**Kick-off: folding eight-rotor airframe for crop spraying**

Spraying contractors fit their own motors, tank and flight electronics, and carry the aircraft between fields in a van. They need a bare eight-rotor folding frame with its power distribution and motor wiring built in. We plan 1,200 frames a year.

**Duty**
- Payload is 16 kg of liquid, with a take-off mass of about 34 kg. Each motor pulls up to 83 N.
- The gear must stand a touchdown at 0.5 g sideways, which is 85 N on each side.
- Supply is 44.4 V: 134 A in loaded hover and 324 A for 20 s.
- The frame works outdoors in pesticide mist, in wind and downwash up to 28 m/s. The electronics need IP54.

**Size and mass**
- Open, without motors: within 1,700 mm square and 650 mm high.
- Folded, with 90 mm motors on and propellers off: within 950 mm square.
- Bare frame: 7.5 kg at most.

**Handling**
- One person folds and opens it by hand, without tools. A folded rotor must not swing about while the frame is carried.
- The flight controller must be reachable without taking the rotors' supports off.

**What it must fit**
- Propellers of 584 mm, which may not overlap.
- Motor pods that clamp on a 30 mm round seat, each with an XT60 power plug and a two-wire throttle signal.
- A tank, 160 N when full, whose clamps fit 25 mm round members.
- Two battery packs, 55 N together, held by 25 mm webbing.
- A flight controller of up to 100 x 50 x 34 mm.

Layout, materials, processes and suppliers are open.

**Design reasoning**

**What the loads come to**

At 34 kg, each rotor carries 42 N in hover, so 83 N is twice hover thrust. That upward pull at the end of a long arm governs the frame. Touchdown governs the legs, and the 324 A peak governs the copper.

**Placing eight propellers so that they fold**

Eight 584 mm propellers on a circle touch at a radius of 584 / (2 sin 22.5°) = 763 mm. I put the motor seats at 838 mm.

Eight radial arms would be the plain layout. Hinged at the canopy's corner, 176 mm out, each tube is about 660 mm long. Folded down it meets the ground, since the arms lie 520 mm up. Folded sideways along the body, the frame is still over 1.1 m across.

So four fixed arms run out on the diagonals, and each ends in a Y with two folding motor tubes. The pivots lie 440 mm out and 33 mm to each side. Tubes open at 42.5° to the arm put the seats 628 and 654 mm apart, which leaves 44 and 70 mm between propeller tips.

**A hinge that lift cannot open**

A tube that drops down would put all the thrust moment, 83 N x 0.433 m = 36 N m, on its open stop, and would fall when unlatched. I stand the pins upright: the two cheeks of the Y carry the moment, and the lock need only stop sideways swing.

Each pivot has a 10 mm bronze bush between two aluminium inserts. Their reaction is about 36 N m / 0.04 m = 900 N. On 16 mm diameter and 4.35 mm depth that is 13 MPa on the glass-filled nylon cheek.

To lock, a threaded sleeve, M38 x 1.5, draws a conical mouth over the lip of the cradle in which the tube lies. Three turns free it, and a screw head keeps it captive.

For carrying, disc springs press a friction washer on each end of the hub. With 1,280 N and a friction of 0.25 at 7.8 mm radius, two faces give 5 N m, or 11 N at the tube's end. A tube with its motor needs an estimated 3 N m. The brake plate spans both pivots, so it cannot turn and only the friction washers slide.

**Carrying the arm into the body**

Two motors at peak give 166 N x 0.647 m = 107 N m at the middle of the root clamp. A single 4 mm plate with a 100 mm strip behind the arm would see 400 MPa in bending. Two 2 mm plates of 7075-T6, 50 mm apart, take the moment as 2.1 kN of push and pull in their own planes.

Between them, a split aluminium clamp 72 mm long holds each arm. If one motor stops, the other twists the arm with 83 N x 0.31 m = 26 N m. Two M4 cross bolts take that.

**Tubes: mass against stiffness**

Arms are 40 mm, motor tubes 30 mm, legs 25 mm and skids 20 mm. With 2 mm walls they would hold 1.32 litres of material. In aluminium that is 3.6 kg and takes the frame to about 9 kg, over the limit. Phenolic laminate halves it to 1.8 kg and does not corrode in spray. The price is stiffness, about 7 GPa: at peak thrust the motor would rise about 40 mm, from 6 mm at the Y, 3.2° of tilt over 410 mm, and 10 mm in the motor tube.

So arms, motor tubes and legs are carbon and epoxy, at 60 GPa and 600 MPa. At up to 1.6 kg per litre against the laminate's 1.36, 2 mm walls would add 1.2 x 0.24 = 0.29 kg. I make them 1.5 mm, which leaves 0.91 litres: 1.46 kg, against 1.63 kg for 2 mm of laminate. The skids rest on the ground along their length and stay in laminate, with 2 mm walls.

**Standing on the ground**

Legs lean out 17.5° to a track of 537 mm. Each is bolted into a die-cast socket and takes the tank's clamps directly. At touchdown a leg pushed outward bends with 42.5 N x 0.445 m, plus its 83 N of weight x 0.14 m, or 31 N m together, which is about 64 MPa at its upper bolt holes. Foam sleeves on the skids meet the ground. The battery plate, 318 x 158 mm with twelve strap slots, lies between the legs on four brackets, each located by a pin in its leg.

**A bay that opens downward**

A canopy slotted from below would lift off over the arms, but would leave four slots to seal. I keep the openings as closed rings with rubber collars. The canopy then goes on before the arms, and service comes from below.

The lower plate has an opening 132 mm across, closed by a moulded hatch that carries the controller on rubber dampers. There are 38 mm between its deck and the plugs above, for a 34 mm controller. The distribution board is 110 mm across, hangs under the upper plate and can leave by the same opening. One of the hatch's eight screws is offset by 6 mm, so the hatch goes in one way only.

**Current, and leads across a moving hinge**

Battery leads of 16 mm² carry 20 A/mm² at the peak; 20 s of that warms the copper by about 40 K if no heat escapes. Two glands in the lower plate grip them, so they stay still when the hatch comes off.

Each motor's two power leads and signal pair run inside the arm. Over the hinge they share an 8 mm braid, held in the arm's end and sliding in an acetal guide. A fold draws an estimated 28 to 38 mm, from a coil inside the motor tube. A tie stops the braid at 42 mm.

**Processes at 1,200 frames**

Upper and lower Y halves are the same piece, so one mould makes 9,600 a year in PA6-GF30. The eight tube sockets justify die casting, with bore, thread and pivot machined. Canopy and hatch are injection moulded in ASA, with draft on their walls; the canopy's side holes are cut afterwards, so its mould needs no slides. Clamp halves are sawn from one extrusion. Centre plates, controller deck and battery plate are routed, and tubes are sawn and, except for the skids, drilled in jigs. Bungs and gasket are cut on steel-rule dies.

Screws, nuts, disc springs, O-rings, glands, plugs, dampers, trims and foam hose are bought.

**Assembly and service**

Plates, clamps and leg sockets come first, then board, canopy and collars. Each arm is built aside with its leads and pushed through its collar until a slot in its end meets a key screw, with the bolt holes in line. The clamps are tightened from below. Leads are plugged in through the opening, the hatch goes up, and legs, skids and battery plate follow. The controller comes down with the hatch; a coiled lead gives 120 mm of reach.

**Check against the brief**

- Open size: met, 1,544 mm square and about 569 mm high, against 1,700 and 650 mm.
- Folded size: met, within 950 mm: about 837 mm with 90 mm motors that stand above the tube ends; motors that reach down beside the tubes stop the outer ones 1° sooner, at about 852 mm.
- Mass: estimated at 6.8 to 7.3 kg, which leaves at least 0.2 kg for the motor feeds' fuses; to be weighed.
- Propellers: met, 44 mm at the closest with the motors' axes at the tubes' ends; a pod may set them up to 30 mm further in.
- Motor thrust in flight: the tubes hold by the sums; an arm has still to be loaded. Net stress at the arm's outer root bolt is 104 N m / 1,455 mm³ = 71 MPa, and even five times that at the hole's edge, about 357 MPa, stays below 600 MPa. The thinner walls keep 78% of the section's stiffness, so the tubes' share of the motor's rise is 40 mm x 7 / 60 / 0.78 = 6 mm; the give of Y, hinge and root clamp comes on top and is to be measured. Whether anodising and paint keep the aluminium from corroding against carbon in spray is to be tested.
- 16 kg payload: in loaded hover the arms see half of that stress, and the tank's clamps fit the legs; to be tested with a full tank.
- Touchdown: the leg holds by the sum; 64 MPa, or 320 MPa with the same fivefold peak at the holes, stays below 600 MPa. Carbon leg, sockets and screws to be tested.
- Supply: battery leads sized for the 20 s peak only; their steady heat at 134 A in hover, and that of the bundled motor leads at 16 A, has to be worked out; protection of the motor feeds missed; board heating to be tested.
- IP54 and 28 m/s wind: to be tested. The wind's 500 Pa lifts the canopy with about 42 N. Pesticide solvents can crack or swell plastics and rubber, so ASA, nylon and EPDM have to be soaked in the contractors' products first.
- Folding by hand without tools: met; three turns free each sleeve, and about 11 N at a tube's end overcomes its drag.
- No swinging while carried: 5 N m of drag against 3 N m, which needs a friction of at least 0.15; washers wet with spray, and jolts, are to be tested. The second tube on each side has no stop at its folded place and relies on this drag.
- Controller access: met with the battery packs off; 146 mm lie between hatch and battery plate.
- Pods, tank, batteries and controller: fit met, with a 30 mm seat, 25 mm legs, 26 mm strap slots and 4 mm over the controller, though motor leads hang within 1 mm of its sides and must be tied back; legs and battery plate under their loads are to be tested.
- 1,200 a year: the processes suit it; not costed.

Other weak spots: the canopy comes off only after the arms; the hinges are open to the weather; the cradles need a side-knock test; the carbon tubes conduct, and two screw tips stand 0.45 mm into each motor tube's bore, where the leads slide at every fold, so leads chafed there could short: both screws must be shortened to end within the tube's wall, and the leads are to be checked after repeated folding; and the motor supply has no fuse, so the buyer's battery plug is the only isolator. A shorted motor lead could start a fire, so each of the eight feeds needs its own fuse at the board; a rating that passes 40 A for 20 s, and the room for it, have to be worked out.

**What comes next**

Three things come first, though the other open points above hold up the release too:

1. Load an arm and a leg.
2. Protect the motor feeds, for which the model that follows has no fuses yet.
3. Weigh the frame with the fuses in, against the limit of 7.5 kg.

design.py (build123d, millimetres) builds the pieces and their assembly, and ends with product, the parts list, where each made piece names the folder of its shop programs. Its other words: bodies: what moves as one, the first standing still; joins: how the copies of a body hold; joints: a tree, each at 0 in the pose drawn; after: joints that move first; holds_by: the pair that keeps a setting, or hand, or load; stops: copies that meet at the end of a range; cables: drawn only; order: each copy with the way it comes from, and how far; show: about six seconds of the product at work; carries: the load of its use; yearly: how many are made in a year; spec: the ratings, loads, sizes and flows of such a product; drives: what moves each axis. Part 1 of 3:

FILE: design.py
"""Eight-rotor folding sprayer airframe, 16 kg class: frame, distribution board and battery plate."""

from functools import cache
from math import acos, atan2, cos, degrees, hypot, radians, sin, tan

from build123d import *


# ---- Layout. An arm's own axes: x outward along it, y across, z up from the arms' plane.
ARM_Z = 520
ARM_ANGLES = (45, 135, 225, 315)
PIVOT_U, PIVOT_V = 440, 33  # fold pivots, along and across the main arm
PIVOT_OFFSET = 20  # from a pivot to the axis of its motor tube
SPREAD = 42.5  # between main arm and motor tube, open
FOLD = 108  # to the hinge's own stop, where a motor of 90 mm still clears canopy and arm
CLEAR = {3: 3.4, 4: 4.5, 5: 5.5}  # clearance holes
FITTED = {3: 3.1, 4: 4.1, 5: 5.1}  # close holes for bolts in shear
PITCH = {3: 0.5, 4: 0.7, 5: 0.8, 6: 1}
WASHER = {3: (3.2, 7, 0.5), 4: (4.3, 9, 0.8), 5: (5.3, 10, 1)}  # ISO 7089: bore, outside, thickness
DRAFT = 1.5

# ---- Carbon tubes
TUBE_WALL, SKID_WALL = 1.5, 2  # the skids alone are laminate
TUBE_CHAMFER, TUBE_PLAY = 0.6, 0.1  # lead-in at both ends, and clearance in a seat before it is pinched
MAIN_D, MAIN_FROM, MAIN_LENGTH = 40, 91, 338
MOTOR_D, MOTOR_FROM, MOTOR_LENGTH = 30, 8, 430  # the free end is the seat for a 30 mm motor pod
LEG_D, LEG_LENGTH = 25, 473
SKID_D, SKID_LENGTH = 20, 520
LABEL_U, LABEL_LENGTH, LABEL_ARC, LABEL_T = 333, 26, 70, 0.2

# ---- Centre plates and root clamps
PLATE_T, PLATE_GAP, PLATE_CORNER_U, PLATE_R = 2, 50, 163, 6
UPPER_WAIST, UPPER_WAIST_HALF, UPPER_EAR_V = 108, 42, 29
UPPER_WINDOW = (114, 44)  # a cross; the board hangs from the four corners that it leaves
BAY_HALF, BAY_CORNER_U = 66, 71  # opening in the lower plate: the board passes with 10 all round, and a hand reaches its plugs
TRIM_T, TRIM_LEG = 1.2, 3.5  # a rubber U trim keeps leads off the opening's edge
SEAL_BACK, SEAL_SQUEEZED, SEAL_LEG, SEAL_LEG_T = 3, 2.2, 3, 1.5  # sponge U trim between lower plate and canopy
SPACER_OUT, SPACER_KEY = 14, 6  # one outside each corner of the opening; the first is shifted, so that hatch and controller go in one way only
SPACER_D, SPACER_TAP, SPACER_CHAMFER = 7, 10, 0.3
CLAMP_FROM, CLAMP_LENGTH, CLAMP_WALL, CLAMP_GAP = 90, 72, 2.5, 1
CLAMP_SCREW_U, CLAMP_SCREW_V, CLAMP_COLUMN, CLAMP_CROWN, CLAMP_TAP = (96, 156), 24.5, 6.5, 10, 10
CROSS_BOLT_U, TOP_SCREW_U = (106, 146), 126
ARM_KEY_U, ARM_KEY_SLOT = 94, 3.2  # a screw's tip, on which a slot in the arm's end stops with all bolt holes in line
SADDLE_NOTCH = (51, 2.3)  # in the foot of each column: it bridges a leg's nut plate
LOWER_Z = ARM_Z - PLATE_GAP / 2 - PLATE_T  # underside of the lower plate
UPPER_Z = ARM_Z + PLATE_GAP / 2

# ---- Belly hatch: a tray that carries only the flight controller. Its plan is measured outward from the opening
HATCH_DEPTH, HATCH_WALL, HATCH_DRAFT, HATCH_EDGE_R = 36, 2, 2, 5
HATCH_MOUTH, HATCH_RIM, HATCH_RIM_T, HATCH_ROOT_R = 2, 18, 2.5, 1
GASKET_FROM, GASKET_TO, GASKET_T = 4.5, 10, 3  # closed-cell sponge, some 50 kPa as squeezed: 140 N in all
HATCH_STOP_D, HATCH_STOP_H = 7, 2  # a boss under each of the eight screws sets the squeeze to a third
GROMMET_HOLE, GROMMET_D, GROMMET_LIP = 16, 20, 1.5  # blind, until the buyer's lead goes through
SENSOR_GROMMET_AT = (52, 26)  # four: satellite receiver and compass, aerial, radar, flow meter
VENT_AT, VENT_HOLE, VENT_D, VENT_T = (52, 0), 4, 12, 0.3  # a membrane lets the shut bay breathe
DAMPER_AT, DAMPER_D, DAMPER_H, DAMPER_TAP = (31, 36), 8, 12, 4.5
DECK_SIZE, DECK_SLOT = (74, 100), (22, 3.5)  # 56 between its screw heads and 38 under the board's plugs: a controller of 100 x 50 x 34 floats free
HATCH_Z = LOWER_Z - HATCH_STOP_H - HATCH_DEPTH
HATCH_SEAT = HATCH_Z + HATCH_DEPTH - HATCH_RIM_T
DECK_Z = HATCH_Z + HATCH_WALL + DAMPER_H

# ---- Canopy. Plan sizes hold at its lower edge.
CANOPY_Z, CANOPY_WALL, CANOPY_DRAFT, CANOPY_EDGE_R = 484, 2.2, 3, 6
CANOPY_SIDE, CANOPY_BULGE, CANOPY_END, CANOPY_CORNER_U = 144.5, 4, 158, 176
FLANK_IN_MIDDLE, FLANK_IN_END = 60, 54
FLANK_R = (22, 30, 15)  # in plan: at the band, towards the arm, at the side
FLANK_TOP, FLANK_DOME_R = 573, 640
BAND_END, BAND_HALF, BAND_TOP, BAND_VAULT_R, CREASE_R = 150, 82, 566, 560, 5
ARROW, ARROW_SINK, ARROW_RISE = ((0, 22), (-33, -32), (0, -17), (33, -32)), 1, 1.2  # a faceted arrow that points to the nose
DIMPLE_D, DIMPLE_PITCH, DIMPLE_Y, DIMPLE_FLOOR = 2.5, 5, -4, 0.2  # three in the arrow
ARM_HOLE_D = 47  # closed all round: the canopy goes on before the arms, and the electronics come out through the belly hatch
CANOPY_SCREW_Z, CANOPY_PAD_D, CANOPY_WASHER = 499.5, 10, (4.1, 9, 1)
CANOPY_SCREWS = ((15, 1), (0, -1))  # x and end; that at the nose is off centre, so that the arrow cannot point aft
CANOPY_PAD_Y = BAND_END - (CANOPY_SCREW_Z + CANOPY_PAD_D / 2 - CANOPY_Z) * tan(radians(CANOPY_DRAFT))
COLLAR_U = CANOPY_CORNER_U - (ARM_Z - CANOPY_Z) * tan(radians(CANOPY_DRAFT))
COLLAR_D, COLLAR_T, COLLAR_NECK, COLLAR_BARB, COLLAR_GRIP = 56, 4, 8, 0.8, 0.5
COLLAR_CATCH = CANOPY_WALL + ARM_HOLE_D / 2 * tan(radians(CANOPY_DRAFT))  # from the flange to the barb
BLOCK_LENGTH, BLOCK_DEPTH, BLOCK_H, BLOCK_REBATE = 24, 17, 9, (6, SEAL_LEG_T + 0.2)  # canopy bracket; its rebate clears the rim seal
BLOCK_SCREW_X, BLOCK_SCREW_Y = 7, 135
BLOCK_FACE = BAND_END - CANOPY_WALL - (LOWER_Z + PLATE_T - CANOPY_Z) * tan(radians(CANOPY_DRAFT))
RIM_INSET = CANOPY_WALL + (LOWER_Z + PLATE_T / 2 - CANOPY_Z) * tan(radians(CANOPY_DRAFT)) + SEAL_SQUEEZED  # edge of the lower plate

# ---- Y joint, from the line through its two pivots
Y_ROOT, Y_SOCKET_R, Y_RIM, Y_RIM_R = -77, 24, 3, 25
Y_TOP, Y_UNDER, Y_UNDER_SLOPE = 22.5, 18, 0.75
Y_ROOT_HALF, Y_LOBE_R, Y_NOSE, Y_SKIRT = 14.5, 15, 26, 3.5
Y_BOLT_X, Y_SEAT_D, Y_SEAT_Z = (-60, -19), 12, 25.5
NOSE_SCREW_X, NOSE_POST_D, NOSE_BOSS_R, NOSE_HEX, NOSE_SINK = 8, 12.5, 9, 7.3, 6
Y_POCKET_DEPTH, Y_POCKET_R = 1.5, 0.7
Y_RIBS, Y_RIB_T = ((-24, 35), (-37, 29.5)), 2  # where each upright rib stands, and how far it reaches
Y_SIDE_POCKET = ((-71, 9.8), (-16, 10.5), (-16, 32), (-71, 12.6))  # runs on to the rim to core out the wall
Y_FRONT_POCKET = ((-6, 7), (-12.5, 10.5), (-13, 21), (3, 14.5), (15, 25), (21.5, 8))
BULKHEAD_X, BULKHEAD_T = -13, 3  # its two ends are the folded stops
ARM_END_X, SHOULDER_T, SHOULDER_R = MAIN_FROM + MAIN_LENGTH - PIVOT_U, 2, 16.5  # stops the arm, and keeps the leads off its edge
Y_PINCH = 0.3  # along the main arm each half stops short of the other, so that the bolts squeeze the tube
CRADLE_R, CRADLE_END, CRADLE_EDGE = 20.8, 32.5, 8.5
CRADLE_BORE_R = 17.4  # 0.4 a side round the socket, for the scatter of two mouldings and a painted casting
STOP_PAD_FROM, STOP_PAD_Y = 26, 17.05  # the socket touches only this pad under the lip, which is the open stop
EDGE_RIB = ((-4, 21.3), (16, 21.3), (28, 18.5))  # along and up: it keeps the cradle's open edge thick where it leaves the cheek
EDGE_BLEND = ((13.5, 17), (17, 11.5), (24, CRADLE_EDGE))  # along and across: it fills the notch between lobe and cradle
WEB_S, WEB_X, WEB_T = 27, 42, 4.5  # the crotch that braces one cradle on the other: reach along them, reach in the middle, thickness
DOWEL_X, DOWEL_Y, DOWEL_D, DOWEL_H, DOWEL_PLAY = 33, 4.5, 4, 2.8, 0.1  # a peg on one side, its hole on the other
LIP_R, LIP_SLOPE, LIP_END, LIP_EDGE = 20.3, 0.2, 39, 5  # cone under the lock sleeve
LIP_LEAD, MOUTH_LEAD = 1.3, 0.5  # chamfers on lip and sleeve; with the cone they draw home a tube that is 4 degrees short
RUN_ON = 2.5  # a neck behind the cone lets the sleeve go on and take up 0.5 of wear

# ---- Pivot and its brake. On each end of the hub: thrust washer, brake plate, disc spring, shim, insert
BUSH_D, BUSH_PLAY, BUSH_BORE, BUSH_LENGTH, BUSH_CHAMFER = 10, 0.03, 5.2, 39.7, 0.4
BUSH_FLOAT = 0.15  # at each end: the pivot nut sets the drag and takes up wear, and the bush stops it before the springs are flat
HUB_D, HUB_HALF = 21, 13.5
THRUST_BORE, THRUST_D, THRUST_T, THRUST_SEAT_D = 10.2, 20, 1, 22
# One brake plate lies on both pivots and cannot turn, so springs and inserts stand still and carry none of the drag
BRAKE_T, BRAKE_EYE_D, BRAKE_BAR_X, BRAKE_BAR_W, BRAKE_R = 1, 21, -3.5, 8, 3
# Set to 5 N m, or 11 N at the tube's end: 1,280 N at a friction of 0.25. A tube with its motor, held level, needs 3 N m
DISC_BORE, DISC_D, DISC_T, DISC_FREE, DISC_FITTED = 10.2, 20, 1, 1.55, 1.15
SHIM = (10.1, 16, 0.5)  # DIN 988: a steel seat for the spring's inner edge
INSERT_D, INSERT_GRIP, INSERT_FLANGE_D, INSERT_FLANGE_T, INSERT_CHAMFER = 16, 0.04, 20, 1, 0.3  # 36 N m bears on the cheeks with 13 MPa
KNURL_DEPTH = 0.25  # a straight knurl of 0.8 pitch raises the shank to about 16.5, and is pressed in hot; it is drawn plain
BRAKE_Z = HUB_HALF + THRUST_T
INSERT_Z = BRAKE_Z + BRAKE_T + DISC_FITTED + SHIM[2]
BUSH_SEAT = BUSH_LENGTH / 2 + BUSH_FLOAT - INSERT_Z
PIVOT_SEAT_D, PIVOT_SEAT_Z = 12.5, 21.5  # recess for head and nut
LUG_R, LUG_ANGLE, LUG_T = 15, 180 - SPREAD - FOLD, 4  # on the hub; folded, it lies on the bulkhead's end

# ---- Tube socket and lock sleeve, along the motor tube from its pivot
SOCKET_R, SOCKET_FLAT, SOCKET_NOSE_R, SOCKET_LENGTH, SOCKET_TAPER, SOCKET_TIP_R = 17, 16.8, 18.1, 75, 7, 16.3
SOCKET_BORE, SOCKET_FLOOR, SOCKET_WAY = 30.2, 4, 16  # bond gap, and the floor with its cable way
SOCKET_HEEL_R = 2  # the rear edge, which passes the leads
SEAM_FROM, SEAM_W, SEAM_Z = 55, 1, 15.3  # the cradle's seam runs on along the socket's nose
SEAM_CURL_R, SEAM_CURL = 10, 45  # and curls away over its tapered tip
RIB_SEAM_FROM, RIB_SEAM_Z = 1.3, 19.2  # it also crosses the sleeve's three ribs
THREAD_D, THREAD_PITCH, THREAD_FROM, THREAD_TO = 38, 1.5, 41, 48  # M38 x 1.5
SLEEVE_FROM, SLEEVE_LENGTH, SLEEVE_R, SLEEVE_END_R = CRADLE_END - MOUTH_LEAD, 22, 20.5, 18.25
RIB_R, RIB_AT, RIB_FOOT, RIB_CREST, SLEEVE_MOUTH_R = 21.6, (3, 9.7, 16.4), 4.4, 1.8, 21.3
SLEEVE_THROAT_R, SLEEVE_THREAD_FROM = 19.1, 9
GROOVE_FROM, GROOVE_W, GROOVE_R = 18.3, 2.5, 19.3  # seat of an O-ring 36 x 1.5
ORING_BORE, ORING_CORD = 36, 1.5
LOCK_TURNS = 3
SIDE_SCREW_S = (25.5, SLEEVE_FROM + SLEEVE_LENGTH + LOCK_TURNS * THREAD_PITCH + 5.5 / 2)  # the outer head stops the sleeve
SIDE_SEAT_R, SIDE_SEAT_D = 18.05, 6.5

# ---- Landing gear
SPLAY, LEG_Y, TRACK = 17.5, 70, 537
FOAM_D, FOAM_WALL, FOAM_END_LENGTH, FOAM_MIDDLE_LENGTH = 44, 12.5, 155, 94  # the 19 mm bore stretches onto the skid
SKID_Z = FOAM_D / 2
LEG_SEAT, LEG_SOCKET_LENGTH, LEG_SOCKET_R, LEG_WAY = 9, 42, 15.5, 20
LEG_BORE, SKID_BORE = LEG_D + TUBE_PLAY, SKID_D + TUBE_PLAY
LEG_BOLT_AT, LEG_PAD, LEG_PAD_W = 27, 15.7, 9
FLANGE_T, FLANGE_BOLTS = 5, ((-6, 22), (-6, -22), (-30, 0))  # M5 from below, through the lower plate into a nut plate
FLANGE_SIDE, FLANGE_TOE = ((16.2, 7), (-3.5, 29.5), (-10, 29.5), (-37.5, 4)), 12.5  # its toe is set down under the rim seal
NUT_PLATE_T, NUT_PLATE_EDGE = 2, 7.5  # soft aluminium takes the press nuts, for which the 7075 plate is too hard, and spreads their load
CLINCH_HOLE, CLINCH_D, CLINCH_H, CLINCH_SHANK = 6.4, 8.7, 2, 0.9  # M5 press nut
TEE_HALF, TEE_RISE, TEE_SKID_R, TEE_LEG_R, TEE_SLIT = 22, 40, 13.5, 15.5, 1.6
TEE_SCREW_Y, TEE_SCREW_Z, TEE_EAR_R, TEE_EAR_FACE = 19.8, 16.5, 4.5, 5.3
TEE_BOLT_Z, TEE_BOLT_FACE, TEE_BOLT_SEAT_D = 28, 15, 8.5  # a cross bolt holds the tee on its leg
TEE_WAY, TEE_CHAMFER = 19, 0.6  # pocket between leg and skid, and lead-in of the three mouths
TEE_SEAT = (LOWER_Z - SKID_Z) / cos(radians(SPLAY)) - LEG_SEAT - LEG_LENGTH

# ---- Battery plate
TRAY_Z, TRAY_T, TRAY_LENGTH, TRAY_WIDTH, TRAY_R = 305.5, 3, 318, 158, 4
STRAP_X, STRAP_Y, STRAP_SLOT = (20, 93, 101), 44, (26, 4.5)  # for 25 mm webbing
TRAY_SCREW_X = 148
TRAY_HOLE_D, TRAY_HOLE_PITCH, TRAY_HOLE_ROWS = 2.5, (6.5, 19), 7  # two rows of small holes across the middle
BRACKET_R, BRACKET_H, BRACKET_ARM_W, BRACKET_ARM_T = 15.8, 13, 14, 4.5
BRACKET_EAR, BRACKET_EAR_W, BRACKET_SLIT, BRACKET_SCREW_X = 23.5, 10.5, 2, 19.3
PIN_D, PIN_LENGTH, PIN_Z, PIN_PLAY = 3, 28, -7.5, 0.2  # a spring pin in the leg, on which a notch in the bracket sits
BRACKET_SCREW_Z = -BRACKET_SCREW_X * tan(radians(SPLAY)) - BRACKET_H / 2 / cos(radians(SPLAY))
BRACKET_SEAT_Y = BRACKET_EAR_W / 2 + BRACKET_SCREW_Z * tan(radians(DRAFT))

# ---- Distribution board and leads. The board hangs face down under the upper plate, and stays there when the hatch comes off
BOARD_HALF, BOARD_CORNER_U, BOARD_T, BOARD_R = 55, 60, 2.4, 3
POST_AT, STANDOFF_H, STANDOFF_STUD, STANDOFF_TAP = 29, 10, 8, 7
XT60_U, XT60_V, XT60_PITCH, XT60_PIN, XT60_HOLE = 52, 9.5, 7.2, 4.3, 4.5
XT60_BODY, XT60_NOSE, XT60_PLUG_H, XT60_CONTACT = (15.6, 8.1, 7.5), (13.4, 6.2, 7.8), 16, 3.5
LEAD_D = 7  # battery leads, 16 mm2 in thin-wall silicone
TERMINALS, RING_TURNS = ((15, 0), (42, -7)), (15, -7)  # plus and minus on the board's face, and the way that each one's lug points
TERMINAL_D, TERMINAL_HOLE, TERMINAL_CHAMFER = 14, 14.2, 0.4  # a brass post brings each lead into the board's copper
TERMINAL_FLANGE, TERMINAL_POST, TERMINAL_TAIL, TERMINAL_THREAD = (20, 1.5), (12, 9), 0.8, 6
RING_PALM, RING_BARREL, RING_REACH, WAVE_WASHER = (12, 2), (8, 18), 28, (6.4, 12, 0.5)  # crimped ring lug, on an M6 screw
GLAND_AT, GLAND_D, GLAND_PITCH, GLAND_HOLE = (106, 14), 16, 1.5, 16.2  # two M16 glands in the lower plate grip the battery leads
GLAND_H, GLAND_THREAD, GLAND_BORE, GLAND_SEAL, GLAND_NUT = 25, 8, 10, 10, (22, 5)
PUMP_GROMMET_AT = (0, -105)  # in the lower plate, behind the pump's outlet, so that its lead never moves
FEED_D, FEED_PLUG_Y = 3.5, -3  # 14 AWG motor leads; their plug lies flush in the tube's mouth
FEED_PLUG_S = MOTOR_FROM + MOTOR_LENGTH - XT60_BODY[2] - XT60_NOSE[2]
XH_U, XH_PITCH, XH_SOCKET, XH_PLUG, XH_FLOOR = 33, 2.5, (2.4, 5.8, 7), (0.7, 4.1, 7.8), 2  # JST XH; each pole adds a pitch to the length
PLUG_GRIP = 0.04  # interference of a plug in its socket
HEADER_X, HEADER_POLES, LOOM_D, LOOM_PLUG_X = -11, 10, 3.5, -20  # the flight controller's header and lead
LOOM_COIL_X, LOOM_COIL_R, LOOM_TURNS = -51, 11, 2.5  # a retractile coil lets the hatch down by 120, and gathers itself inside the opening
SIGNAL_D, SIGNAL_PLUG_Y, SM_PLUG, SM_LATCH = 2.2, 5.5, (7.5, 4.6, 14), (3, 1.6, 9)  # twisted pair to each motor, with a latching JST SM plug
SIGNAL_PLUG_S = MOTOR_FROM + MOTOR_LENGTH - SM_PLUG[2]
BOARD_Z = UPPER_Z - STANDOFF_H  # its back
BOARD_FACE = BOARD_Z - BOARD_T
LOOM_PLUG_Z = DECK_Z + PLATE_T + XH_PLUG[1] / 2
FEED_END = BOARD_FACE - XT60_BODY[2] - XT60_PLUG_H - ARM_Z
SIGNAL_END = BOARD_FACE - XH_FLOOR - XH_PLUG[2] - ARM_Z
BAY_LOOPS = {  # place and heading on the arm of the plus, signal and minus leads, with just the slack to pull their plugs
    1: (((XT60_U, XT60_V - XT60_PITCH / 2, FEED_END), (0, 0, -1)), ((63, 6, -22), (1, 0, 0)), ((74.5, 6.5, -10.5), (0, 0, 1)), ((89, 8.6, 6), (1, 0, 0))),
    0: (((XH_U, XT60_V, SIGNAL_END), (0, 0, -1)), ((38, 14.5, -4.5), (1, 1, 0)), ((54, 21, -4.5), (1, 0, 0)), ((76, 16, -2), (1, -0.3, 0.1))),
    -1: (((XT60_U, XT60_V + XT60_PITCH / 2, FEED_END), (0, 0, -1)), ((63, 13, -22), (1, 0, 0)), ((74, 12.5, -17.5), (1, -0.1, 1))),
}

# ---- Leads at the hinge. A motor's three run in one braid, which is fast in the arm's end and slides in the socket's guide
SHEATH_D, SHEATH_FROM_U, SHEATH_TO_S, SHEATH_GRIP = 8, 365, 75, 0.5  # it also covers the leads where they pass the Y's two bolts
GUIDE_BORE, GUIDE_NOSE, GUIDE_BELL_R, GUIDE_FLANGE_D, GUIDE_PLAY = 10, 1, 2.2, 28, 0.2
GUIDE_THROAT = GUIDE_BELL_R - GUIDE_NOSE
TIE_W, TIE_T, TIE_HEAD = 2.5, 1, 4
SHEATH_TRAVEL = 42  # to its stop tie. A fold draws 28 taut or 38 in an easy bend; the braid would need some 50 to get between socket and cradle
LEAD_GRIP, BUNG_T, BUNG_GRIP = 0.2, 4, 0.6  # rubber bungs shut the bores and anchor the leads
ARM_BUNG_U, END_BUNG_U, ARM_BUNG_D, ARM_BUNG_HOLES_R, ARM_FAN = 99, 424.5, MAIN_D - 2 * TUBE_WALL + BUNG_GRIP, 10.5, 35
TUBE_BUNG_S, TUBE_BUNG_D, TUBE_BUNG_HOLES_R, TUBE_FAN = 240, MOTOR_D - 2 * TUBE_WALL + BUNG_GRIP, 7, 120
ANCHOR_TIE_U, STOP_TIE_S = END_BUNG_U - TIE_W, MOTOR_FROM + SHEATH_TRAVEL
FOLD_COIL = (110, 215, 10, 2)  # from, to, radius, turns: 64 of spare lead in each motor tube, for its own fold alone
PLUG_COIL = (270, 385, 10, 3)  # 110 of spare lead, so that the plugs draw out of the mouth to meet the motor's

MIN_Z = (Align.CENTER, Align.CENTER, Align.MIN)
MAX_Z = (Align.CENTER, Align.CENTER, Align.MAX)


# ---------------------------------------------------------------- places and patterns
def polar(radius, angle, origin=(0, 0)):
    return origin[0] + radius * cos(radians(angle)), origin[1] + radius * sin(radians(angle))


def on_arms(points):
    """Plan places of (along, across) points on all four arms."""
    return [polar(v, angle + 90, polar(u, angle)) for angle in ARM_ANGLES for u, v in points]


def quartered(points):
    """Points mirrored into all four quadrants."""
    return [(sx * x, sy * y) for x, y in points for sx in (1, -1) for sy in (1, -1)]


def cut_square(half, corner_u):
    """Corners of a square whose own corners are cut off square to the arms."""
    short = corner_u / cos(radians(45)) - half
    return [polar(b, turn + 90, polar(a, turn)) for turn in (0, 90, 180, 270) for a, b in ((half, short), (short, half))]


def leg_x(z):
    return TRACK / 2 - (z - SKID_Z) * tan(radians(SPLAY))


def tube_frame(side):
    """A motor tube's axes in its Y joint: x along the tube, y towards its pivot."""
    return Rot(0 if side > 0 else 180, 0, 0) * Pos(0, PIVOT_V) * Rot(0, 0, SPREAD) * Pos(0, -PIVOT_OFFSET)


CLAMP_SCREWS = [(u, side * CLAMP_SCREW_V) for u in CLAMP_SCREW_U for side in (1, -1)]
TOP_SCREWS = CLAMP_SCREWS + [(TOP_SCREW_U, side * CLAMP_SCREW_V) for side in (1, -1)]
CROSS_BOLTS = [(u, 0) for u in CROSS_BOLT_U]
SPACERS = [(x, y - SPACER_KEY * (k == 0)) for k, (x, y) in enumerate(cut_square(BAY_HALF + SPACER_OUT, BAY_CORNER_U + SPACER_OUT))]
POSTS = quartered([(POST_AT, POST_AT)])
DAMPERS = quartered([DAMPER_AT])
SENSOR_GROMMETS = quartered([SENSOR_GROMMET_AT])
LEG_BOLTS = quartered([(leg_x(LOWER_Z) + x, LEG_Y + y) for x, y in FLANGE_BOLTS])
BLOCK_SCREWS = [(x + side * BLOCK_SCREW_X, end * BLOCK_SCREW_Y) for x, end in CANOPY_SCREWS for side in (1, -1)]
MAIN_HOLES = [(u, FITTED[4]) for u in CROSS_BOLT_U] + [(PIVOT_U + x, FITTED[5]) for x in Y_BOLT_X]
Y_PIVOTS = [(0, PIVOT_V), (0, -PIVOT_V)]
TRAY_SCREWS = quartered([(TRAY_SCREW_X, LEG_Y)])
GLANDS = [(GLAND_AT[0], side * GLAND_AT[1]) for side in (-1, 1)]
XT60_PINS = on_arms([(XT60_U, side * (XT60_V + way * XT60_PITCH / 2)) for side in (1, -1) for way in (-1, 1)])
LEVEL = Plane.XY.rotated((0, SPLAY, 0))  # a level plane, seen from a leg
Y_ROOT_FACE = Plane((Y_ROOT, 0, 0), z_dir=(1, 0, -tan(radians(1))))
COLLAR_BACK = Plane.XY.rotated((0, -CANOPY_DRAFT, 0))
NOSE_R = (PIVOT_V**2 + Y_NOSE**2 - Y_LOBE_R**2) / (2 * (Y_NOSE - Y_LOBE_R))  # runs smoothly into both lobes
BRACKET_REACH = leg_x(TRAY_Z) - TRAY_SCREW_X
LEG_PIN_Z = (TRAY_Z - LOWER_Z) / cos(radians(SPLAY)) + PIN_Z
LEG_HOLES = [(-LEG_BOLT_AT, FITTED[4]), (LEG_PIN_Z, PIN_D), (TEE_BOLT_Z - TEE_SEAT - LEG_SEAT - LEG_LENGTH, FITTED[3])]
MOTOR_LEADS = ((FEED_D, 1), (SIGNAL_D, 0), (FEED_D, -1))  # diameter, and whether it runs above or below the signal pair
ARM_BUNG_HOLES = [(d - LEAD_GRIP, polar(ARM_BUNG_HOLES_R, side + level * ARM_FAN)) for d, level in MOTOR_LEADS for side in (90, -90)]
END_BUNG_HOLES = [(SHEATH_D - SHEATH_GRIP, (0, side * ARM_BUNG_HOLES_R)) for side in (1, -1)]
TUBE_BUNG_HOLES = [(d - LEAD_GRIP, polar(TUBE_BUNG_HOLES_R, 90 + level * TUBE_FAN)) for d, level in MOTOR_LEADS]


def rounded(points, radius):
    with BuildSketch() as outline:
        Polygon(*points, align=None)
        fillet(outline.vertices(), radius)
    return outline.sketch


def drafted(plan, low, high, angle, true_at=0):
    """An upright prism that narrows upward by that angle; the plan holds at the height true_at."""
    with BuildPart() as prism:
        extrude(Pos(0, 0, low) * plan, high - low, dir=(0, 0, 1))
        draft(prism.faces().filter_by(lambda f: abs(f.normal_at().Z) < 0.5), Plane.XY.offset(true_at), angle)
    return prism.part


# ---------------------------------------------------------------- plates, hatch and board
def bay_plan(out=0.0):
    """The opening in the lower plate, grown by `out`."""
    return rounded(cut_square(BAY_HALF + out, BAY_CORNER_U + out), PLATE_R + out)


def make_lower_plate():
    """It follows the canopy's wall, and with the rim seal it is the floor of the bay."""
    with BuildPart() as plate:
        with BuildSketch():
            add(rim_plan(RIM_INSET))
            add(bay_plan(), mode=Mode.SUBTRACT)
            with Locations(*on_arms([*CLAMP_SCREWS, (ARM_KEY_U, 0)]), *SPACERS, *BLOCK_SCREWS):
                Circle(CLEAR[3] / 2, mode=Mode.SUBTRACT)
            with Locations(*LEG_BOLTS):
                Circle(CLEAR[5] / 2, mode=Mode.SUBTRACT)
            with Locations(*GLANDS):
                Circle(GLAND_HOLE / 2, mode=Mode.SUBTRACT)
            with Locations(PUMP_GROMMET_AT):
                Circle(GROMMET_HOLE / 2, mode=Mode.SUBTRACT)
            with Locations(*on_arms(CROSS_BOLTS)):
                Circle(CLEAR[4] / 2, mode=Mode.SUBTRACT)
        extrude(amount=PLATE_T)
    return plate.part


def make_upper_plate():
    """Its sides are drawn in to clear the canopy's dome."""
    waist = [polar(side * UPPER_WAIST_HALF, 45, polar(UPPER_WAIST, -45)) for side in (-1, 1)]
    corners = on_arms([*waist, (PLATE_CORNER_U - 14, -UPPER_EAR_V - 6), (PLATE_CORNER_U, -UPPER_EAR_V), (PLATE_CORNER_U, UPPER_EAR_V),
                       (PLATE_CORNER_U - 14, UPPER_EAR_V + 6)])
    with BuildSketch() as window:
        for turn in (0, 90):
            Rectangle(*UPPER_WINDOW, rotation=turn)
        fillet(window.vertices(), PLATE_R)
    with BuildPart() as plate:
        with BuildSketch():
            add(rounded(corners, PLATE_R))
            add(window.sketch, mode=Mode.SUBTRACT)
            with Locations(*on_arms(TOP_SCREWS), *SPACERS, *POSTS):
                Circle(CLEAR[3] / 2, mode=Mode.SUBTRACT)
            with Locations(*on_arms(CROSS_BOLTS)):
                Circle(CLEAR[4] / 2, mode=Mode.SUBTRACT)
        extrude(amount=PLATE_T)
    return plate.part


def make_nut_plate():
    """Bonded on the lower plate over a leg socket, and bridged by the clamp saddle."""
    with BuildPart() as plate:
        with BuildSketch():
            Polygon(*FLANGE_BOLTS[::-1], align=None)
            offset(amount=NUT_PLATE_EDGE)
            with Locations(*FLANGE_BOLTS):
                Circle(CLINCH_HOLE / 2, mode=Mode.SUBTRACT)
        extrude(amount=NUT_PLATE_T)
    return plate.part


def hatch_tub(inset=0.0, above=0.0):
    """The tray as a solid: `inset` inside its skin, and carried on `above` its rim."""
    with BuildPart() as tub:
        add(drafted(bay_plan(HATCH_MOUTH + HATCH_WALL - inset), inset, HATCH_DEPTH + above, -HATCH_DRAFT, HATCH_DEPTH))
        fillet(tub.faces().sort_by(Axis.Z)[0].edges(), HATCH_EDGE_R - inset)
    return tub.part


def make_belly_hatch():
    with BuildPart() as hatch:
        add(hatch_tub())
        with BuildSketch(Plane.XY.offset(HATCH_DEPTH)):
            add(rounded(cut_square(BAY_HALF + HATCH_RIM, BAY_CORNER_U + HATCH_RIM), PLATE_R))
        extrude(amount=-HATCH_RIM_T, taper=HATCH_DRAFT)
        under_rim = hatch.faces().filter_by(Plane.XY).sort_by(Axis.Z)[1]
        fillet(under_rim.inner_wires()[0].edges(), HATCH_ROOT_R)
        add(hatch_tub(HATCH_WALL, above=1), mode=Mode.SUBTRACT)
        with Locations(*[(x, y, HATCH_DEPTH) for x, y in SPACERS]):
            Cone(HATCH_STOP_D / 2, HATCH_STOP_D / 2 - 0.1, HATCH_STOP_H, align=MIN_Z)
        with Locations(*SPACERS, *DAMPERS):
            Hole(CLEAR[3] / 2)
        with Locations(*SENSOR_GROMMETS):
            Hole(GROMMET_HOLE / 2)
        with Locations(VENT_AT):
            Hole(VENT_HOLE / 2)
    return hatch.part


def make_hatch_gasket():
    with BuildPart() as gasket:
        with BuildSketch():
            add(bay_plan(GASKET_TO))
            add(bay_plan(GASKET_FROM), mode=Mode.SUBTRACT)
        extrude(amount=GASKET_T)
    return gasket.part


def make_controller_deck():
    with BuildPart() as deck:
        with BuildSketch():
            RectangleRounded(*DECK_SIZE, PLATE_R)
            with Locations(*DAMPERS):
                Circle(CLEAR[3] / 2, mode=Mode.SUBTRACT)
            with GridLocations(2 * DAMPER_AT[0], 0, 2, 1):
                SlotOverall(*DECK_SLOT, rotation=90, mode=Mode.SUBTRACT)
        extrude(amount=PLATE_T)
    return deck.part


def make_battery_plate():
    with BuildPart() as plate:
        with BuildSketch():
            RectangleRounded(TRAY_LENGTH, TRAY_WIDTH, TRAY_R)
            with Locations(*quartered([(x, STRAP_Y) for x in STRAP_X])):
                SlotOverall(*STRAP_SLOT, rotation=90, mode=Mode.SUBTRACT)
            with GridLocations(*TRAY_HOLE_PITCH, 2, TRAY_HOLE_ROWS):
                Circle(TRAY_HOLE_D / 2, mode=Mode.SUBTRACT)
            with Locations(*TRAY_SCREWS):
                Circle(CLEAR[4] / 2, mode=Mode.SUBTRACT)
        extrude(amount=TRAY_T)
    return plate.part


def make_distribution_board():
    with BuildPart() as board:
        with BuildSketch():
            add(rounded(cut_square(BOARD_HALF, BOARD_CORNER_U), BOARD_R))
            with Locations(*POSTS):
                Circle(3.2 / 2, mode=Mode.SUBTRACT)
            with Locations(*XT60_PINS):
                Circle(XT60_HOLE / 2, mode=Mode.SUBTRACT)
            with Locations(*TERMINALS):
                Circle(TERMINAL_HOLE / 2, mode=Mode.SUBTRACT)
        extrude(amount=BOARD_T)
    return board.part


def make_inlet_terminal():
    """Its flange lies on the board, and its barrel is soldered into all layers of its pole."""
    with BuildPart() as terminal:
        Cylinder(TERMINAL_D / 2, BOARD_T + TERMINAL_TAIL, align=MAX_Z)
        chamfer(terminal.edges().sort_by(Axis.Z)[0], TERMINAL_CHAMFER)
        for d, height in (TERMINAL_FLANGE, TERMINAL_POST):
            Cylinder(d / 2, height, align=MIN_Z)
        Hole(TERMINAL_THREAD / 2)
    return terminal.part


# ---------------------------------------------------------------- root clamps and spacers
def clamp_section():
    """The extrusion of both clamp halves: a half ring, two screw columns and a crown. The bore bears at the crown and is eased at the sides."""
    with BuildSketch() as section:
        Circle(MAIN_D / 2 + CLAMP_WALL)
        Rectangle(CLAMP_CROWN, PLATE_GAP)
        with Locations((CLAMP_SCREW_V, 0), (-CLAMP_SCREW_V, 0)):
            Rectangle(CLAMP_COLUMN, PLATE_GAP)
        with Locations((0, -TUBE_PLAY)):
            Circle(MAIN_D / 2 + TUBE_PLAY, mode=Mode.SUBTRACT)
        split(bisect_by=Plane.XZ.offset(-CLAMP_GAP / 2), keep=Keep.BOTTOM)
        fillet([v for v in section.vertices() if CLAMP_GAP < v.Y < PLATE_GAP / 2 - 1], 1.5)
        fillet([v for v in section.vertices() if v.Y < CLAMP_GAP or v.Y > PLATE_GAP / 2 - 0.01], 0.4)
    return section.sketch


def make_clamp_saddle():
    with BuildPart() as saddle:
        with BuildSketch(Plane.YZ.offset(CLAMP_FROM)):
            add(clamp_section(), rotation=180)
        extrude(amount=CLAMP_LENGTH)
        with Locations(*CLAMP_SCREWS):
            Hole(CLEAR[3] / 2)
        with Locations(*CROSS_BOLTS):
            Hole(CLEAR[4] / 2)
        with Locations((ARM_KEY_U, 0)):
            Hole(3 / 2)
        with Locations(*[(CLAMP_FROM + CLAMP_LENGTH / 2, side * CLAMP_SCREW_V, -PLATE_GAP / 2) for side in (1, -1)]):
            Box(SADDLE_NOTCH[0], 2 * CLAMP_COLUMN, SADDLE_NOTCH[1], align=MIN_Z, mode=Mode.SUBTRACT)
    return saddle.part


def make_clamp_cap():
    with BuildPart() as cap:
        with BuildSketch(Plane.YZ.offset(CLAMP_FROM)):
            add(clamp_section())
        extrude(amount=CLAMP_LENGTH)
        with Locations(*TOP_SCREWS):
            Hole((3 - PITCH[3]) / 2)
        with Locations(*[(u, v, CLAMP_GAP / 2) for u, v in CLAMP_SCREWS], *[(u, v, PLATE_GAP / 2 - CLAMP_TAP) for u, v in TOP_SCREWS]):
            Cylinder(3 / 2, CLAMP_TAP, align=MIN_Z, mode=Mode.SUBTRACT)
        with Locations(*CROSS_BOLTS):
            Hole(4 / 2)
    return cap.part


def make_plate_spacer():
    with BuildPart() as spacer:
        Cylinder(SPACER_D / 2, PLATE_GAP, align=MIN_Z)
        chamfer(spacer.edges().filter_by(GeomType.CIRCLE), SPACER_CHAMFER)
        for end in (Plane.XY.offset(PLATE_GAP), -Plane.XY):
            with Locations(end):
                Cylinder(3 / 2, SPACER_TAP, align=MAX_Z, mode=Mode.SUBTRACT)
                Cylinder((3 - PITCH[3]) / 2, SPACER_TAP + 2, align=MAX_Z, mode=Mode.SUBTRACT)
    return spacer.part


# ---------------------------------------------------------------- canopy
def flank_plan(inset):
    diagonal = (CANOPY_CORNER_U - inset) / cos(radians(45))
    end, side, inner = CANOPY_END - inset, CANOPY_SIDE - CANOPY_BULGE - inset, FLANK_IN_END + inset
    corners = [(inner, end), (diagonal - end, end), (side, diagonal - side)]
    with BuildSketch() as plan:
        with BuildLine():
            Polyline(*corners)
            ThreePointArc(corners[-1], (CANOPY_SIDE - inset, 0), (side, side - diagonal))
            Polyline(*[(x, -y) for x, y in reversed(corners)])
            ThreePointArc((inner, -end), (FLANK_IN_MIDDLE + inset, 0), (inner, end))
        make_face()
        for (x, y), radius in zip(corners, FLANK_R):
            fillet([v for v in plan.vertices() if hypot(v.X - x, abs(v.Y) - y) < 0.1], radius - inset)
    return plan.sketch


def rim_plan(inset):
    """The whole canopy in plan, `inset` inside its lower edge."""
    flank = flank_plan(inset)
    with BuildSketch() as plan:
        add([flank, flank.rotate(Axis.Z, 180)])
        Rectangle(2 * BAND_HALF, 2 * (BAND_END - inset))
        fillet([v for v in plan.vertices() if abs(abs(v.Y) - BAND_END + inset) < 0.01], CREASE_R + inset)
    return plan.sketch


def roofed(plan, roof, inset, below):
    """A drafted block on that plan, under a curved roof, with a round edge."""
    with BuildPart() as block:
        add(drafted(plan, CANOPY_Z - below, FLANK_TOP + 1, CANOPY_DRAFT, CANOPY_Z))
        add(roof, mode=Mode.INTERSECT)
        fillet(block.faces().sort_by(Axis.Z)[-1].edges(), CANOPY_EDGE_R - inset)
    return block.part


def vault(inset):
    with BuildPart() as roof:
        with Locations((0, 0, BAND_TOP - BAND_VAULT_R)):
            Cylinder(BAND_VAULT_R - inset, 4 * BAND_HALF, rotation=(0, 90, 0))
    return roof.part


def canopy_body(inset=0.0, below=0.0):
    """The canopy as a solid: `inset` inside its skin, and carried on `below` its lower edge."""
    with BuildPart() as dome:
        with Locations((0, 0, FLANK_TOP - FLANK_DOME_R)):
            Sphere(FLANK_DOME_R - inset, rotation=(0, 90, 180))
    with BuildSketch() as band_plan:
        RectangleRounded(2 * BAND_HALF, 2 * (BAND_END - inset), 2 * CANOPY_EDGE_R)
    with BuildPart() as arrow:
        with BuildSketch(Plane.XY.offset(BAND_TOP - inset - ARROW_SINK)) as foot:
            Polygon(*ARROW, align=None)
        loft([foot.sketch.face(), Vertex(0, 0, BAND_TOP - inset + ARROW_RISE)], ruled=True)
    band = roofed(band_plan.sketch, vault(inset), inset, below)
    flank = roofed(flank_plan(inset), dome.part, inset, below)
    with BuildPart() as body:
        add([band, flank, flank.rotate(Axis.Z, 180)])
        creases = [e for e in body.edges(Select.NEW) if FLANK_IN_END < abs(e.center().X) < BAND_HALF and e.center().Z > CANOPY_Z + 1]
        fillet(creases, CREASE_R + inset)
        add(arrow.part)
    return body.part


def canopy_moulding():
    with BuildPart() as shell:
        add(canopy_body())
        add(canopy_body(CANOPY_WALL, below=2), mode=Mode.SUBTRACT)
        with Locations(*CANOPY_PADS):
            Cone(CANOPY_PAD_D / 2 + 1, CANOPY_PAD_D / 2 + 7, 1.5, align=MIN_Z, mode=Mode.SUBTRACT)
        with Locations(*[(k * DIMPLE_PITCH, DIMPLE_Y, BAND_TOP - DIMPLE_FLOOR) for k in (-1, 0, 1)]):
            Cone(DIMPLE_D / 2 - 0.2, DIMPLE_D / 2 + 0.2, 2, align=MIN_Z, mode=Mode.SUBTRACT)
    return shell.part


def make_canopy():
    with BuildPart() as canopy:
        add(canopy_moulding())
        for angle in ARM_ANGLES:
            with Locations(Plane((*polar(COLLAR_U, angle), ARM_Z), z_dir=(*polar(1, angle), 0))):
                Cylinder(ARM_HOLE_D / 2, 30, mode=Mode.SUBTRACT)
        with Locations(*CANOPY_PADS):
            Cylinder(CLEAR[4] / 2, 4 * CANOPY_WALL, mode=Mode.SUBTRACT)
    return canopy.part


def make_root_collar():
    """A rubber ring that snaps into the canopy before the arm goes through it; the back of its flange leans with the canopy's wall."""
    bore, neck = MAIN_D / 2 - COLLAR_GRIP, ARM_HOLE_D / 2
    with BuildPart() as collar:
        with BuildSketch(Plane.XZ) as flange:
            Polygon((bore, -2), (COLLAR_D / 2, -2), (COLLAR_D / 2, COLLAR_T - 1.5), (neck + 0.5, COLLAR_T - 1), (neck - 0.3, COLLAR_T),
                    (bore, COLLAR_T), align=None)
            fillet(flange.vertices().group_by(Axis.X)[-1].sort_by(Axis.Y)[-1], 0.9)
        revolve(axis=Axis.Z)
        split(bisect_by=COLLAR_BACK)
        with BuildSketch(Plane.XZ):
            Polygon((bore, 2), (bore, -COLLAR_NECK), (neck - 1, -COLLAR_NECK), (neck + COLLAR_BARB, -COLLAR_CATCH - 1),
                    (neck, -COLLAR_CATCH), (neck, 2), align=None)
        revolve(axis=Axis.Z)
    return collar.part


def block_outline():
    """The canopy bracket's section, from the foot of its face, which leans with the canopy's wall."""
    (depth, height), lean = BLOCK_REBATE, tan(radians(CANOPY_DRAFT))
    return [(-height * lean, height), (-BLOCK_H * lean, BLOCK_H), (-BLOCK_DEPTH, BLOCK_H), (-BLOCK_DEPTH, 0), (-depth, 0), (-depth, height)]


def make_canopy_bracket():
    with BuildPart() as bracket:
        with BuildSketch(Plane.YZ):
            Polygon(*[(BLOCK_FACE + y, z) for y, z in block_outline()], align=None)
        extrude(amount=BLOCK_LENGTH / 2, both=True)
        with Locations((BLOCK_SCREW_X, BLOCK_SCREW_Y), (-BLOCK_SCREW_X, BLOCK_SCREW_Y)):
            Hole(3 / 2)
        with Locations(Plane((0, BLOCK_FACE, CANOPY_SCREW_Z - LOWER_Z - PLATE_T), z_dir=(0, 1, 0))):
            Hole(4 / 2)
    return bracket.part


# ---------------------------------------------------------------- carbon tubes
def ring(outside, wall):
    with BuildSketch() as section:
        Circle(outside / 2)
        Circle(outside / 2 - wall, mode=Mode.SUBTRACT)
    return section.sketch


def carbon_tube(plane, outside, length, wall=TUBE_WALL):
    with BuildPart() as tube:
        extrude(plane * ring(outside, wall), length)
        chamfer(tube.edges().filter_by(GeomType.CIRCLE).sort_by(SortBy.RADIUS)[-2:], TUBE_CHAMFER)
    return tube.part


def make_main_arm():
    with BuildPart() as arm:
        add(carbon_tube(Plane.YZ.offset(MAIN_FROM), MAIN_D, MAIN_LENGTH))
        for u, d in MAIN_HOLES:
            with Locations((u, 0)):
                Hole(d / 2)
        with BuildSketch():
            with Locations((MAIN_FROM, 0)):
                SlotOverall(2 * (ARM_KEY_U - MAIN_FROM) + 3, ARM_KEY_SLOT)
        extrude(amount=-MAIN_D, mode=Mode.SUBTRACT)
    return arm.part


def make_motor_tube():
    with BuildPart() as tube:
        add(carbon_tube(Plane.YZ.offset(MOTOR_FROM), MOTOR_D, MOTOR_LENGTH))
        with Locations(*[Plane((s, 0, 0), z_dir=(0, 1, 0)) for s in SIDE_SCREW_S]):
            Cylinder(FITTED[3] / 2, MOTOR_D, align=MIN_Z, mode=Mode.SUBTRACT)
    return tube.part


def make_leg():
    with BuildPart() as leg:
        add(carbon_tube(Plane.XY.offset(-LEG_SEAT - LEG_LENGTH), LEG_D, LEG_LENGTH))
        for z, d in LEG_HOLES:
            with Locations(Plane.YZ * Pos(0, z)):
                Hole(d / 2)
    return leg.part


def make_skid():
    return carbon_tube(Plane.XZ.offset(-SKID_LENGTH / 2), SKID_D, SKID_LENGTH, SKID_WALL)


def bung(outside, holes):
    with BuildPart() as disc:
        Cylinder(outside / 2, BUNG_T, align=MIN_Z)
        for d, place in holes:
            with Locations(place):
                Hole(d / 2)
    return disc.part


def make_arm_bung():
    """Shuts the arm's bore towards the bay. It lies between the key screw and the inner cross bolt."""
    return bung(ARM_BUNG_D, ARM_BUNG_HOLES)


def make_end_bung():
    """Shuts the arm's bore towards the hinges and holds both braids. It lies between the outer bolt and the Y's shoulder."""
    return bung(ARM_BUNG_D, END_BUNG_HOLES)


def make_tube_bung():
    """Shuts the motor tube between its two coils, so that a fold does not pull at the plugs."""
    return bung(TUBE_BUNG_D, TUBE_BUNG_HOLES)

def make_lead_guide():
    """A bell-mouthed bush in which the braid slides. Its flange is shut in between the socket's floor and the tube's end."""
    bore, nose, flange = GUIDE_BORE / 2, (SOCKET_WAY - GUIDE_PLAY) / 2, (GUIDE_FLANGE_D - GUIDE_PLAY) / 2
    front, ease = MOTOR_FROM - GUIDE_PLAY / 2, 0.1
    with BuildPart() as guide:
        with BuildSketch(Plane.XZ) as section:
            with BuildLine():
                Polyline((bore + GUIDE_BELL_R, -GUIDE_NOSE), (nose - ease, -GUIDE_NOSE), (nose, SOCKET_FLOOR), (flange - ease, SOCKET_FLOOR),
                         (flange, front), (bore + ease, front), (bore, GUIDE_THROAT))
                RadiusArc((bore, GUIDE_THROAT), (bore + GUIDE_BELL_R, -GUIDE_NOSE), -GUIDE_BELL_R)
            make_face()
            fillet(section.vertices().group_by(Axis.Y)[-1].sort_by(Axis.X)[0], GUIDE_BELL_R / 2)
        revolve(axis=Axis.Z)
    return guide.part


def foam_sleeve(length):
    with BuildPart() as sleeve:
        extrude(Plane.XZ * ring(FOAM_D, FOAM_WALL), length / 2, both=True)
    return sleeve.part


def make_end_foam():
    return foam_sleeve(FOAM_END_LENGTH)


def make_middle_foam():
    return foam_sleeve(FOAM_MIDDLE_LENGTH)


# ---------------------------------------------------------------- Y joint
def cheek_plan():
    root, pivot = (Y_ROOT + Y_RIM, Y_ROOT_HALF), (0, PIVOT_V)
    back = degrees(atan2(root[1] - PIVOT_V, root[0]) - acos(Y_LOBE_R / hypot(root[0], root[1] - PIVOT_V)))
    front = degrees(atan2(PIVOT_V, NOSE_R - Y_NOSE))
    a, b = polar(Y_LOBE_R, back, pivot), polar(Y_LOBE_R, front, pivot)
    with BuildSketch() as plan:
        with BuildLine():
            for side in (1, -1):
                Line((root[0], side * root[1]), (a[0], side * a[1]))
                ThreePointArc((a[0], side * a[1]), (0, side * (PIVOT_V + Y_LOBE_R)), (b[0], side * b[1]))
            ThreePointArc(b, (Y_NOSE, 0), (b[0], -b[1]))
            Line(root, (root[0], -root[1]))
        make_face()
    return plan.sketch


def under_cheek(reach=150):
    """All that lies below the cheek, whose underside rises a little towards both edges."""
    edge = Y_UNDER + reach * tan(radians(Y_UNDER_SLOPE))
    with BuildPart() as room:
        with BuildSketch(Plane.YZ):
            Polygon((-reach, -30), (reach, -30), (reach, edge), (0, Y_UNDER), (-reach, edge), align=None)
        extrude(amount=reach, both=True)
    return room.part


def cradle_room(start=-6, end=LIP_END + 2, reach=30):
    """The U in which a socket lies, open towards its pivot, less the stop pad on its floor."""
    high = CRADLE_BORE_R / 2
    lean = high * tan(radians(DRAFT)) - STOP_PAD_Y
    with BuildPart() as room:
        with BuildSketch(Plane.YZ.offset(start)):
            Circle(CRADLE_BORE_R)
            Rectangle(reach, 2 * CRADLE_BORE_R, align=(Align.MIN, Align.CENTER))
        extrude(amount=end - start)
        with BuildSketch(Plane.YZ.offset(STOP_PAD_FROM)):
            Polygon((-STOP_PAD_Y, 0), (lean, high), (-reach, high), (-reach, -high), (lean, -high), align=None)
        extrude(amount=end, mode=Mode.SUBTRACT)
    return room.part


def cradle(trimmed=True):
    """The solid from which a cradle and its conical lip are hollowed."""
    neck, corner = CRADLE_END - RUN_ON - MOUTH_LEAD, LIP_R - (LIP_END - LIP_LEAD - CRADLE_END) * LIP_SLOPE
    with BuildPart() as shell:
        with BuildSketch():
            Polygon((-4, 0), (LIP_END + 1.5, 0), (LIP_END, corner - LIP_LEAD), (LIP_END - LIP_LEAD, corner), (CRADLE_END, LIP_R),
                    (neck, LIP_R), (neck - 0.3, CRADLE_R), (-4, CRADLE_R), align=None)
        revolve(axis=Axis.X)
        if trimmed:
            with BuildSketch(Plane.XZ):
                Polygon(*[(s, -z) for s, z in EDGE_RIB], *reversed(EDGE_RIB), align=None)
            extrude(amount=PIVOT_OFFSET, dir=(0, 1, 0))
            with BuildSketch():
                Polygon((-5, CRADLE_EDGE), (10, CRADLE_EDGE), *EDGE_BLEND, (CRADLE_END - 4, CRADLE_EDGE), (CRADLE_END, LIP_EDGE),
                        (50, LIP_EDGE), (50, 30), (-5, 30), align=None)
            extrude(amount=30, both=True, mode=Mode.SUBTRACT)
    return shell.part


def crotch_web():
    a, b = [(tube_frame(1) * Pos(s, 1.5 - CRADLE_R)).position for s in (-4, WEB_S)]
    with BuildSketch() as plan:
        with BuildLine():
            Polyline((b.X, b.Y), (a.X, a.Y), (a.X, -a.Y), (b.X, -b.Y))
            ThreePointArc((b.X, -b.Y), (WEB_X, 0), (b.X, b.Y))
        make_face()
    with BuildPart() as web:
        add(drafted(plan.sketch, 0, WEB_T, DRAFT))
    return web.part


def dowel(play=0.0):
    """The peg that stands down from the mating face; with `play`, its hole."""
    with BuildPart() as peg:
        with BuildSketch(Plane.XY.offset(-DOWEL_H - 2 * play)):
            with Locations((DOWEL_X, DOWEL_Y)):
                Circle((DOWEL_D + play) / 2 - 0.05)
        extrude(amount=DOWEL_H + 2 * play, taper=-1)
        chamfer(peg.edges().sort_by(Axis.Z)[0], 0.6)
    return peg.part


def hinge_bay(reach=70):
    """The room between the cheeks, behind the skirt of the nose."""
    a, b = [(tube_frame(1) * Pos(s, CRADLE_EDGE + 0.5)).position for s in (0, reach)]
    with BuildPart() as bay:
        with BuildSketch(Plane.XY.offset(-1)):
            Polygon((-100, -100), (b.X, -100), (b.X, -b.Y), (a.X, -a.Y), (a.X, a.Y), (b.X, b.Y), (b.X, 100), (-100, 100), align=None)
        extrude(amount=Y_TOP)
        with BuildSketch(Plane.XY.offset(-1)):
            with Locations((Y_NOSE - NOSE_R, 0)):
                Circle(NOSE_R - Y_SKIRT)
        extrude(amount=Y_TOP, taper=DRAFT)
        add(under_cheek(), mode=Mode.INTERSECT)
    return bay.part


def pinch_gap(reach=200):
    with BuildPart() as gap:
        with Locations((0, 0, Y_PINCH)):
            Box(reach, reach, 1, align=(Align.MAX, Align.CENTER, Align.MAX))
    return gap.part


def y_moulding():
    """Upper and lower half are alike: a cheek, half of the arm's socket and a quarter cradle for each motor tube."""
    with BuildPart() as barrel:
        with BuildSketch():
            Polygon((Y_ROOT - 1, 0), (BULKHEAD_X, 0), (BULKHEAD_X, Y_SOCKET_R), (Y_ROOT + Y_RIM + 0.5, Y_SOCKET_R), (Y_ROOT + Y_RIM - 0.3, Y_RIM_R),
                    (Y_ROOT + 1, Y_RIM_R), (Y_ROOT - 1, Y_RIM_R - 2), align=None)
        revolve(axis=Axis.X)
        split(bisect_by=Y_ROOT_FACE)
    with BuildSketch() as bulkhead:
        front, back, shoulder = BULKHEAD_X + BULKHEAD_T / 2, BULKHEAD_X - BULKHEAD_T / 2, ARM_END_X + SHOULDER_T
        side = [(shoulder, MAIN_D / 2 + 1), (front, PIVOT_V - 5), (front, PIVOT_V), (back, PIVOT_V)]
        Polygon(*side, (back - 0.7, 0), *[(x, -y) for x, y in reversed(side)], align=None)
        fillet(bulkhead.vertices().filter_by(lambda v: abs(v.Y) > PIVOT_V - 1), 0.5)
    with BuildPart() as bore:
        with BuildSketch():
            Polygon((Y_ROOT - 1, 0), (0, 0), (0, SHOULDER_R + 1), (shoulder, SHOULDER_R + 1), (shoulder - 1, SHOULDER_R),
                    (ARM_END_X + 0.5, SHOULDER_R), (ARM_END_X, SHOULDER_R + 0.5), (ARM_END_X, MAIN_D / 2), (Y_ROOT - 1, MAIN_D / 2), align=None)
        revolve(axis=Axis.X)
    with BuildPart() as pockets:
        with BuildSketch(Plane.XY.offset(Y_TOP - Y_POCKET_DEPTH)):
            add(rounded(Y_SIDE_POCKET, 1))
            add(rounded([(x, -y) for x, y in reversed(Y_SIDE_POCKET)], 1))
            add(rounded([(x, -y) for x, y in Y_FRONT_POCKET] + list(reversed(Y_FRONT_POCKET)), 1.5))
            with Locations((NOSE_SCREW_X, 0)):
                Circle(NOSE_BOSS_R, mode=Mode.SUBTRACT)
        extrude(amount=Y_POCKET_DEPTH + 1, dir=(0, 0, 1))
        fillet(pockets.edges().group_by(Axis.Z)[0], Y_POCKET_R)
    with BuildPart() as half:
        add(drafted(cheek_plan(), 0, Y_TOP, DRAFT))
        fillet(half.edges().group_by(Axis.Z)[-1].filter_by(lambda e: e.center().X > Y_ROOT + 2 * Y_RIM), 1.5)
        add([crotch_web(), *[tube_frame(side) * cradle() for side in (1, -1)]])
        add(hinge_bay(), mode=Mode.SUBTRACT)
        add([tube_frame(side) * cradle_room() for side in (1, -1)], mode=Mode.SUBTRACT)
        add(barrel.part)
        # The bulkhead ties barrel and cheek together
        add(drafted(bulkhead.sketch, 0, Y_UNDER + 1.5, -0.7))
        # Ribs between barrel and cheek
        with BuildSketch():
            for x, reach in Y_RIBS:
                root, tip = Y_RIB_T / 2 + reach * tan(radians(0.7)), Y_RIB_T / 2
                Polygon((x + root, 0), (x + tip, reach), (x - tip, reach), (x - root, 0), (x - tip, -reach), (x + tip, -reach), align=None)
        extrude(amount=Y_UNDER + 1.5)
        # Nose post, pivot bosses and screw seats
        with Locations((NOSE_SCREW_X, 0)):
            Cone(NOSE_POST_D / 2 - 0.4, NOSE_POST_D / 2, Y_UNDER + 1, align=MIN_Z)
        with Locations(*[(x, y, INSERT_Z + INSERT_FLANGE_T) for x, y in Y_PIVOTS]):
            Cone(INSERT_FLANGE_D / 2, INSERT_FLANGE_D / 2 + 0.3, 1, align=MIN_Z)
        with Locations(*[(x, 0, Y_TOP - 1) for x in Y_BOLT_X]):
            Cone(Y_SEAT_D / 2 + 0.5, Y_SEAT_D / 2, Y_SEAT_Z - Y_TOP + 1, align=MIN_Z)
        split(bisect_by=Plane.XY)
        add(pinch_gap(), mode=Mode.SUBTRACT)
        add([bore.part, pockets.part, dowel(DOWEL_PLAY).rotate(Axis.X, 180)], mode=Mode.SUBTRACT)
        add(dowel())
        # Holes
        with Locations(*[(x, 0) for x in Y_BOLT_X]):
            Hole(CLEAR[5] / 2)
        with Locations((NOSE_SCREW_X, 0)):
            Cone(CLEAR[4] / 2, CLEAR[4] / 2 + 0.2, Y_TOP, align=MIN_Z, mode=Mode.SUBTRACT)
        with BuildSketch(Plane.XY.offset(Y_TOP - NOSE_SINK)):
            with Locations((NOSE_SCREW_X, 0)):
                RegularPolygon(NOSE_HEX / 2, 6, major_radius=False)
        extrude(amount=NOSE_SINK + 1, taper=-1, mode=Mode.SUBTRACT)
    return half.part


def make_y_half():
    """The inserts' seats are drilled and reamed, so that no weld line crosses the lobes."""
    with BuildPart() as half:
        add(y_moulding())
        with Locations(*Y_PIVOTS):
            Hole(INSERT_D / 2)
    return half.part
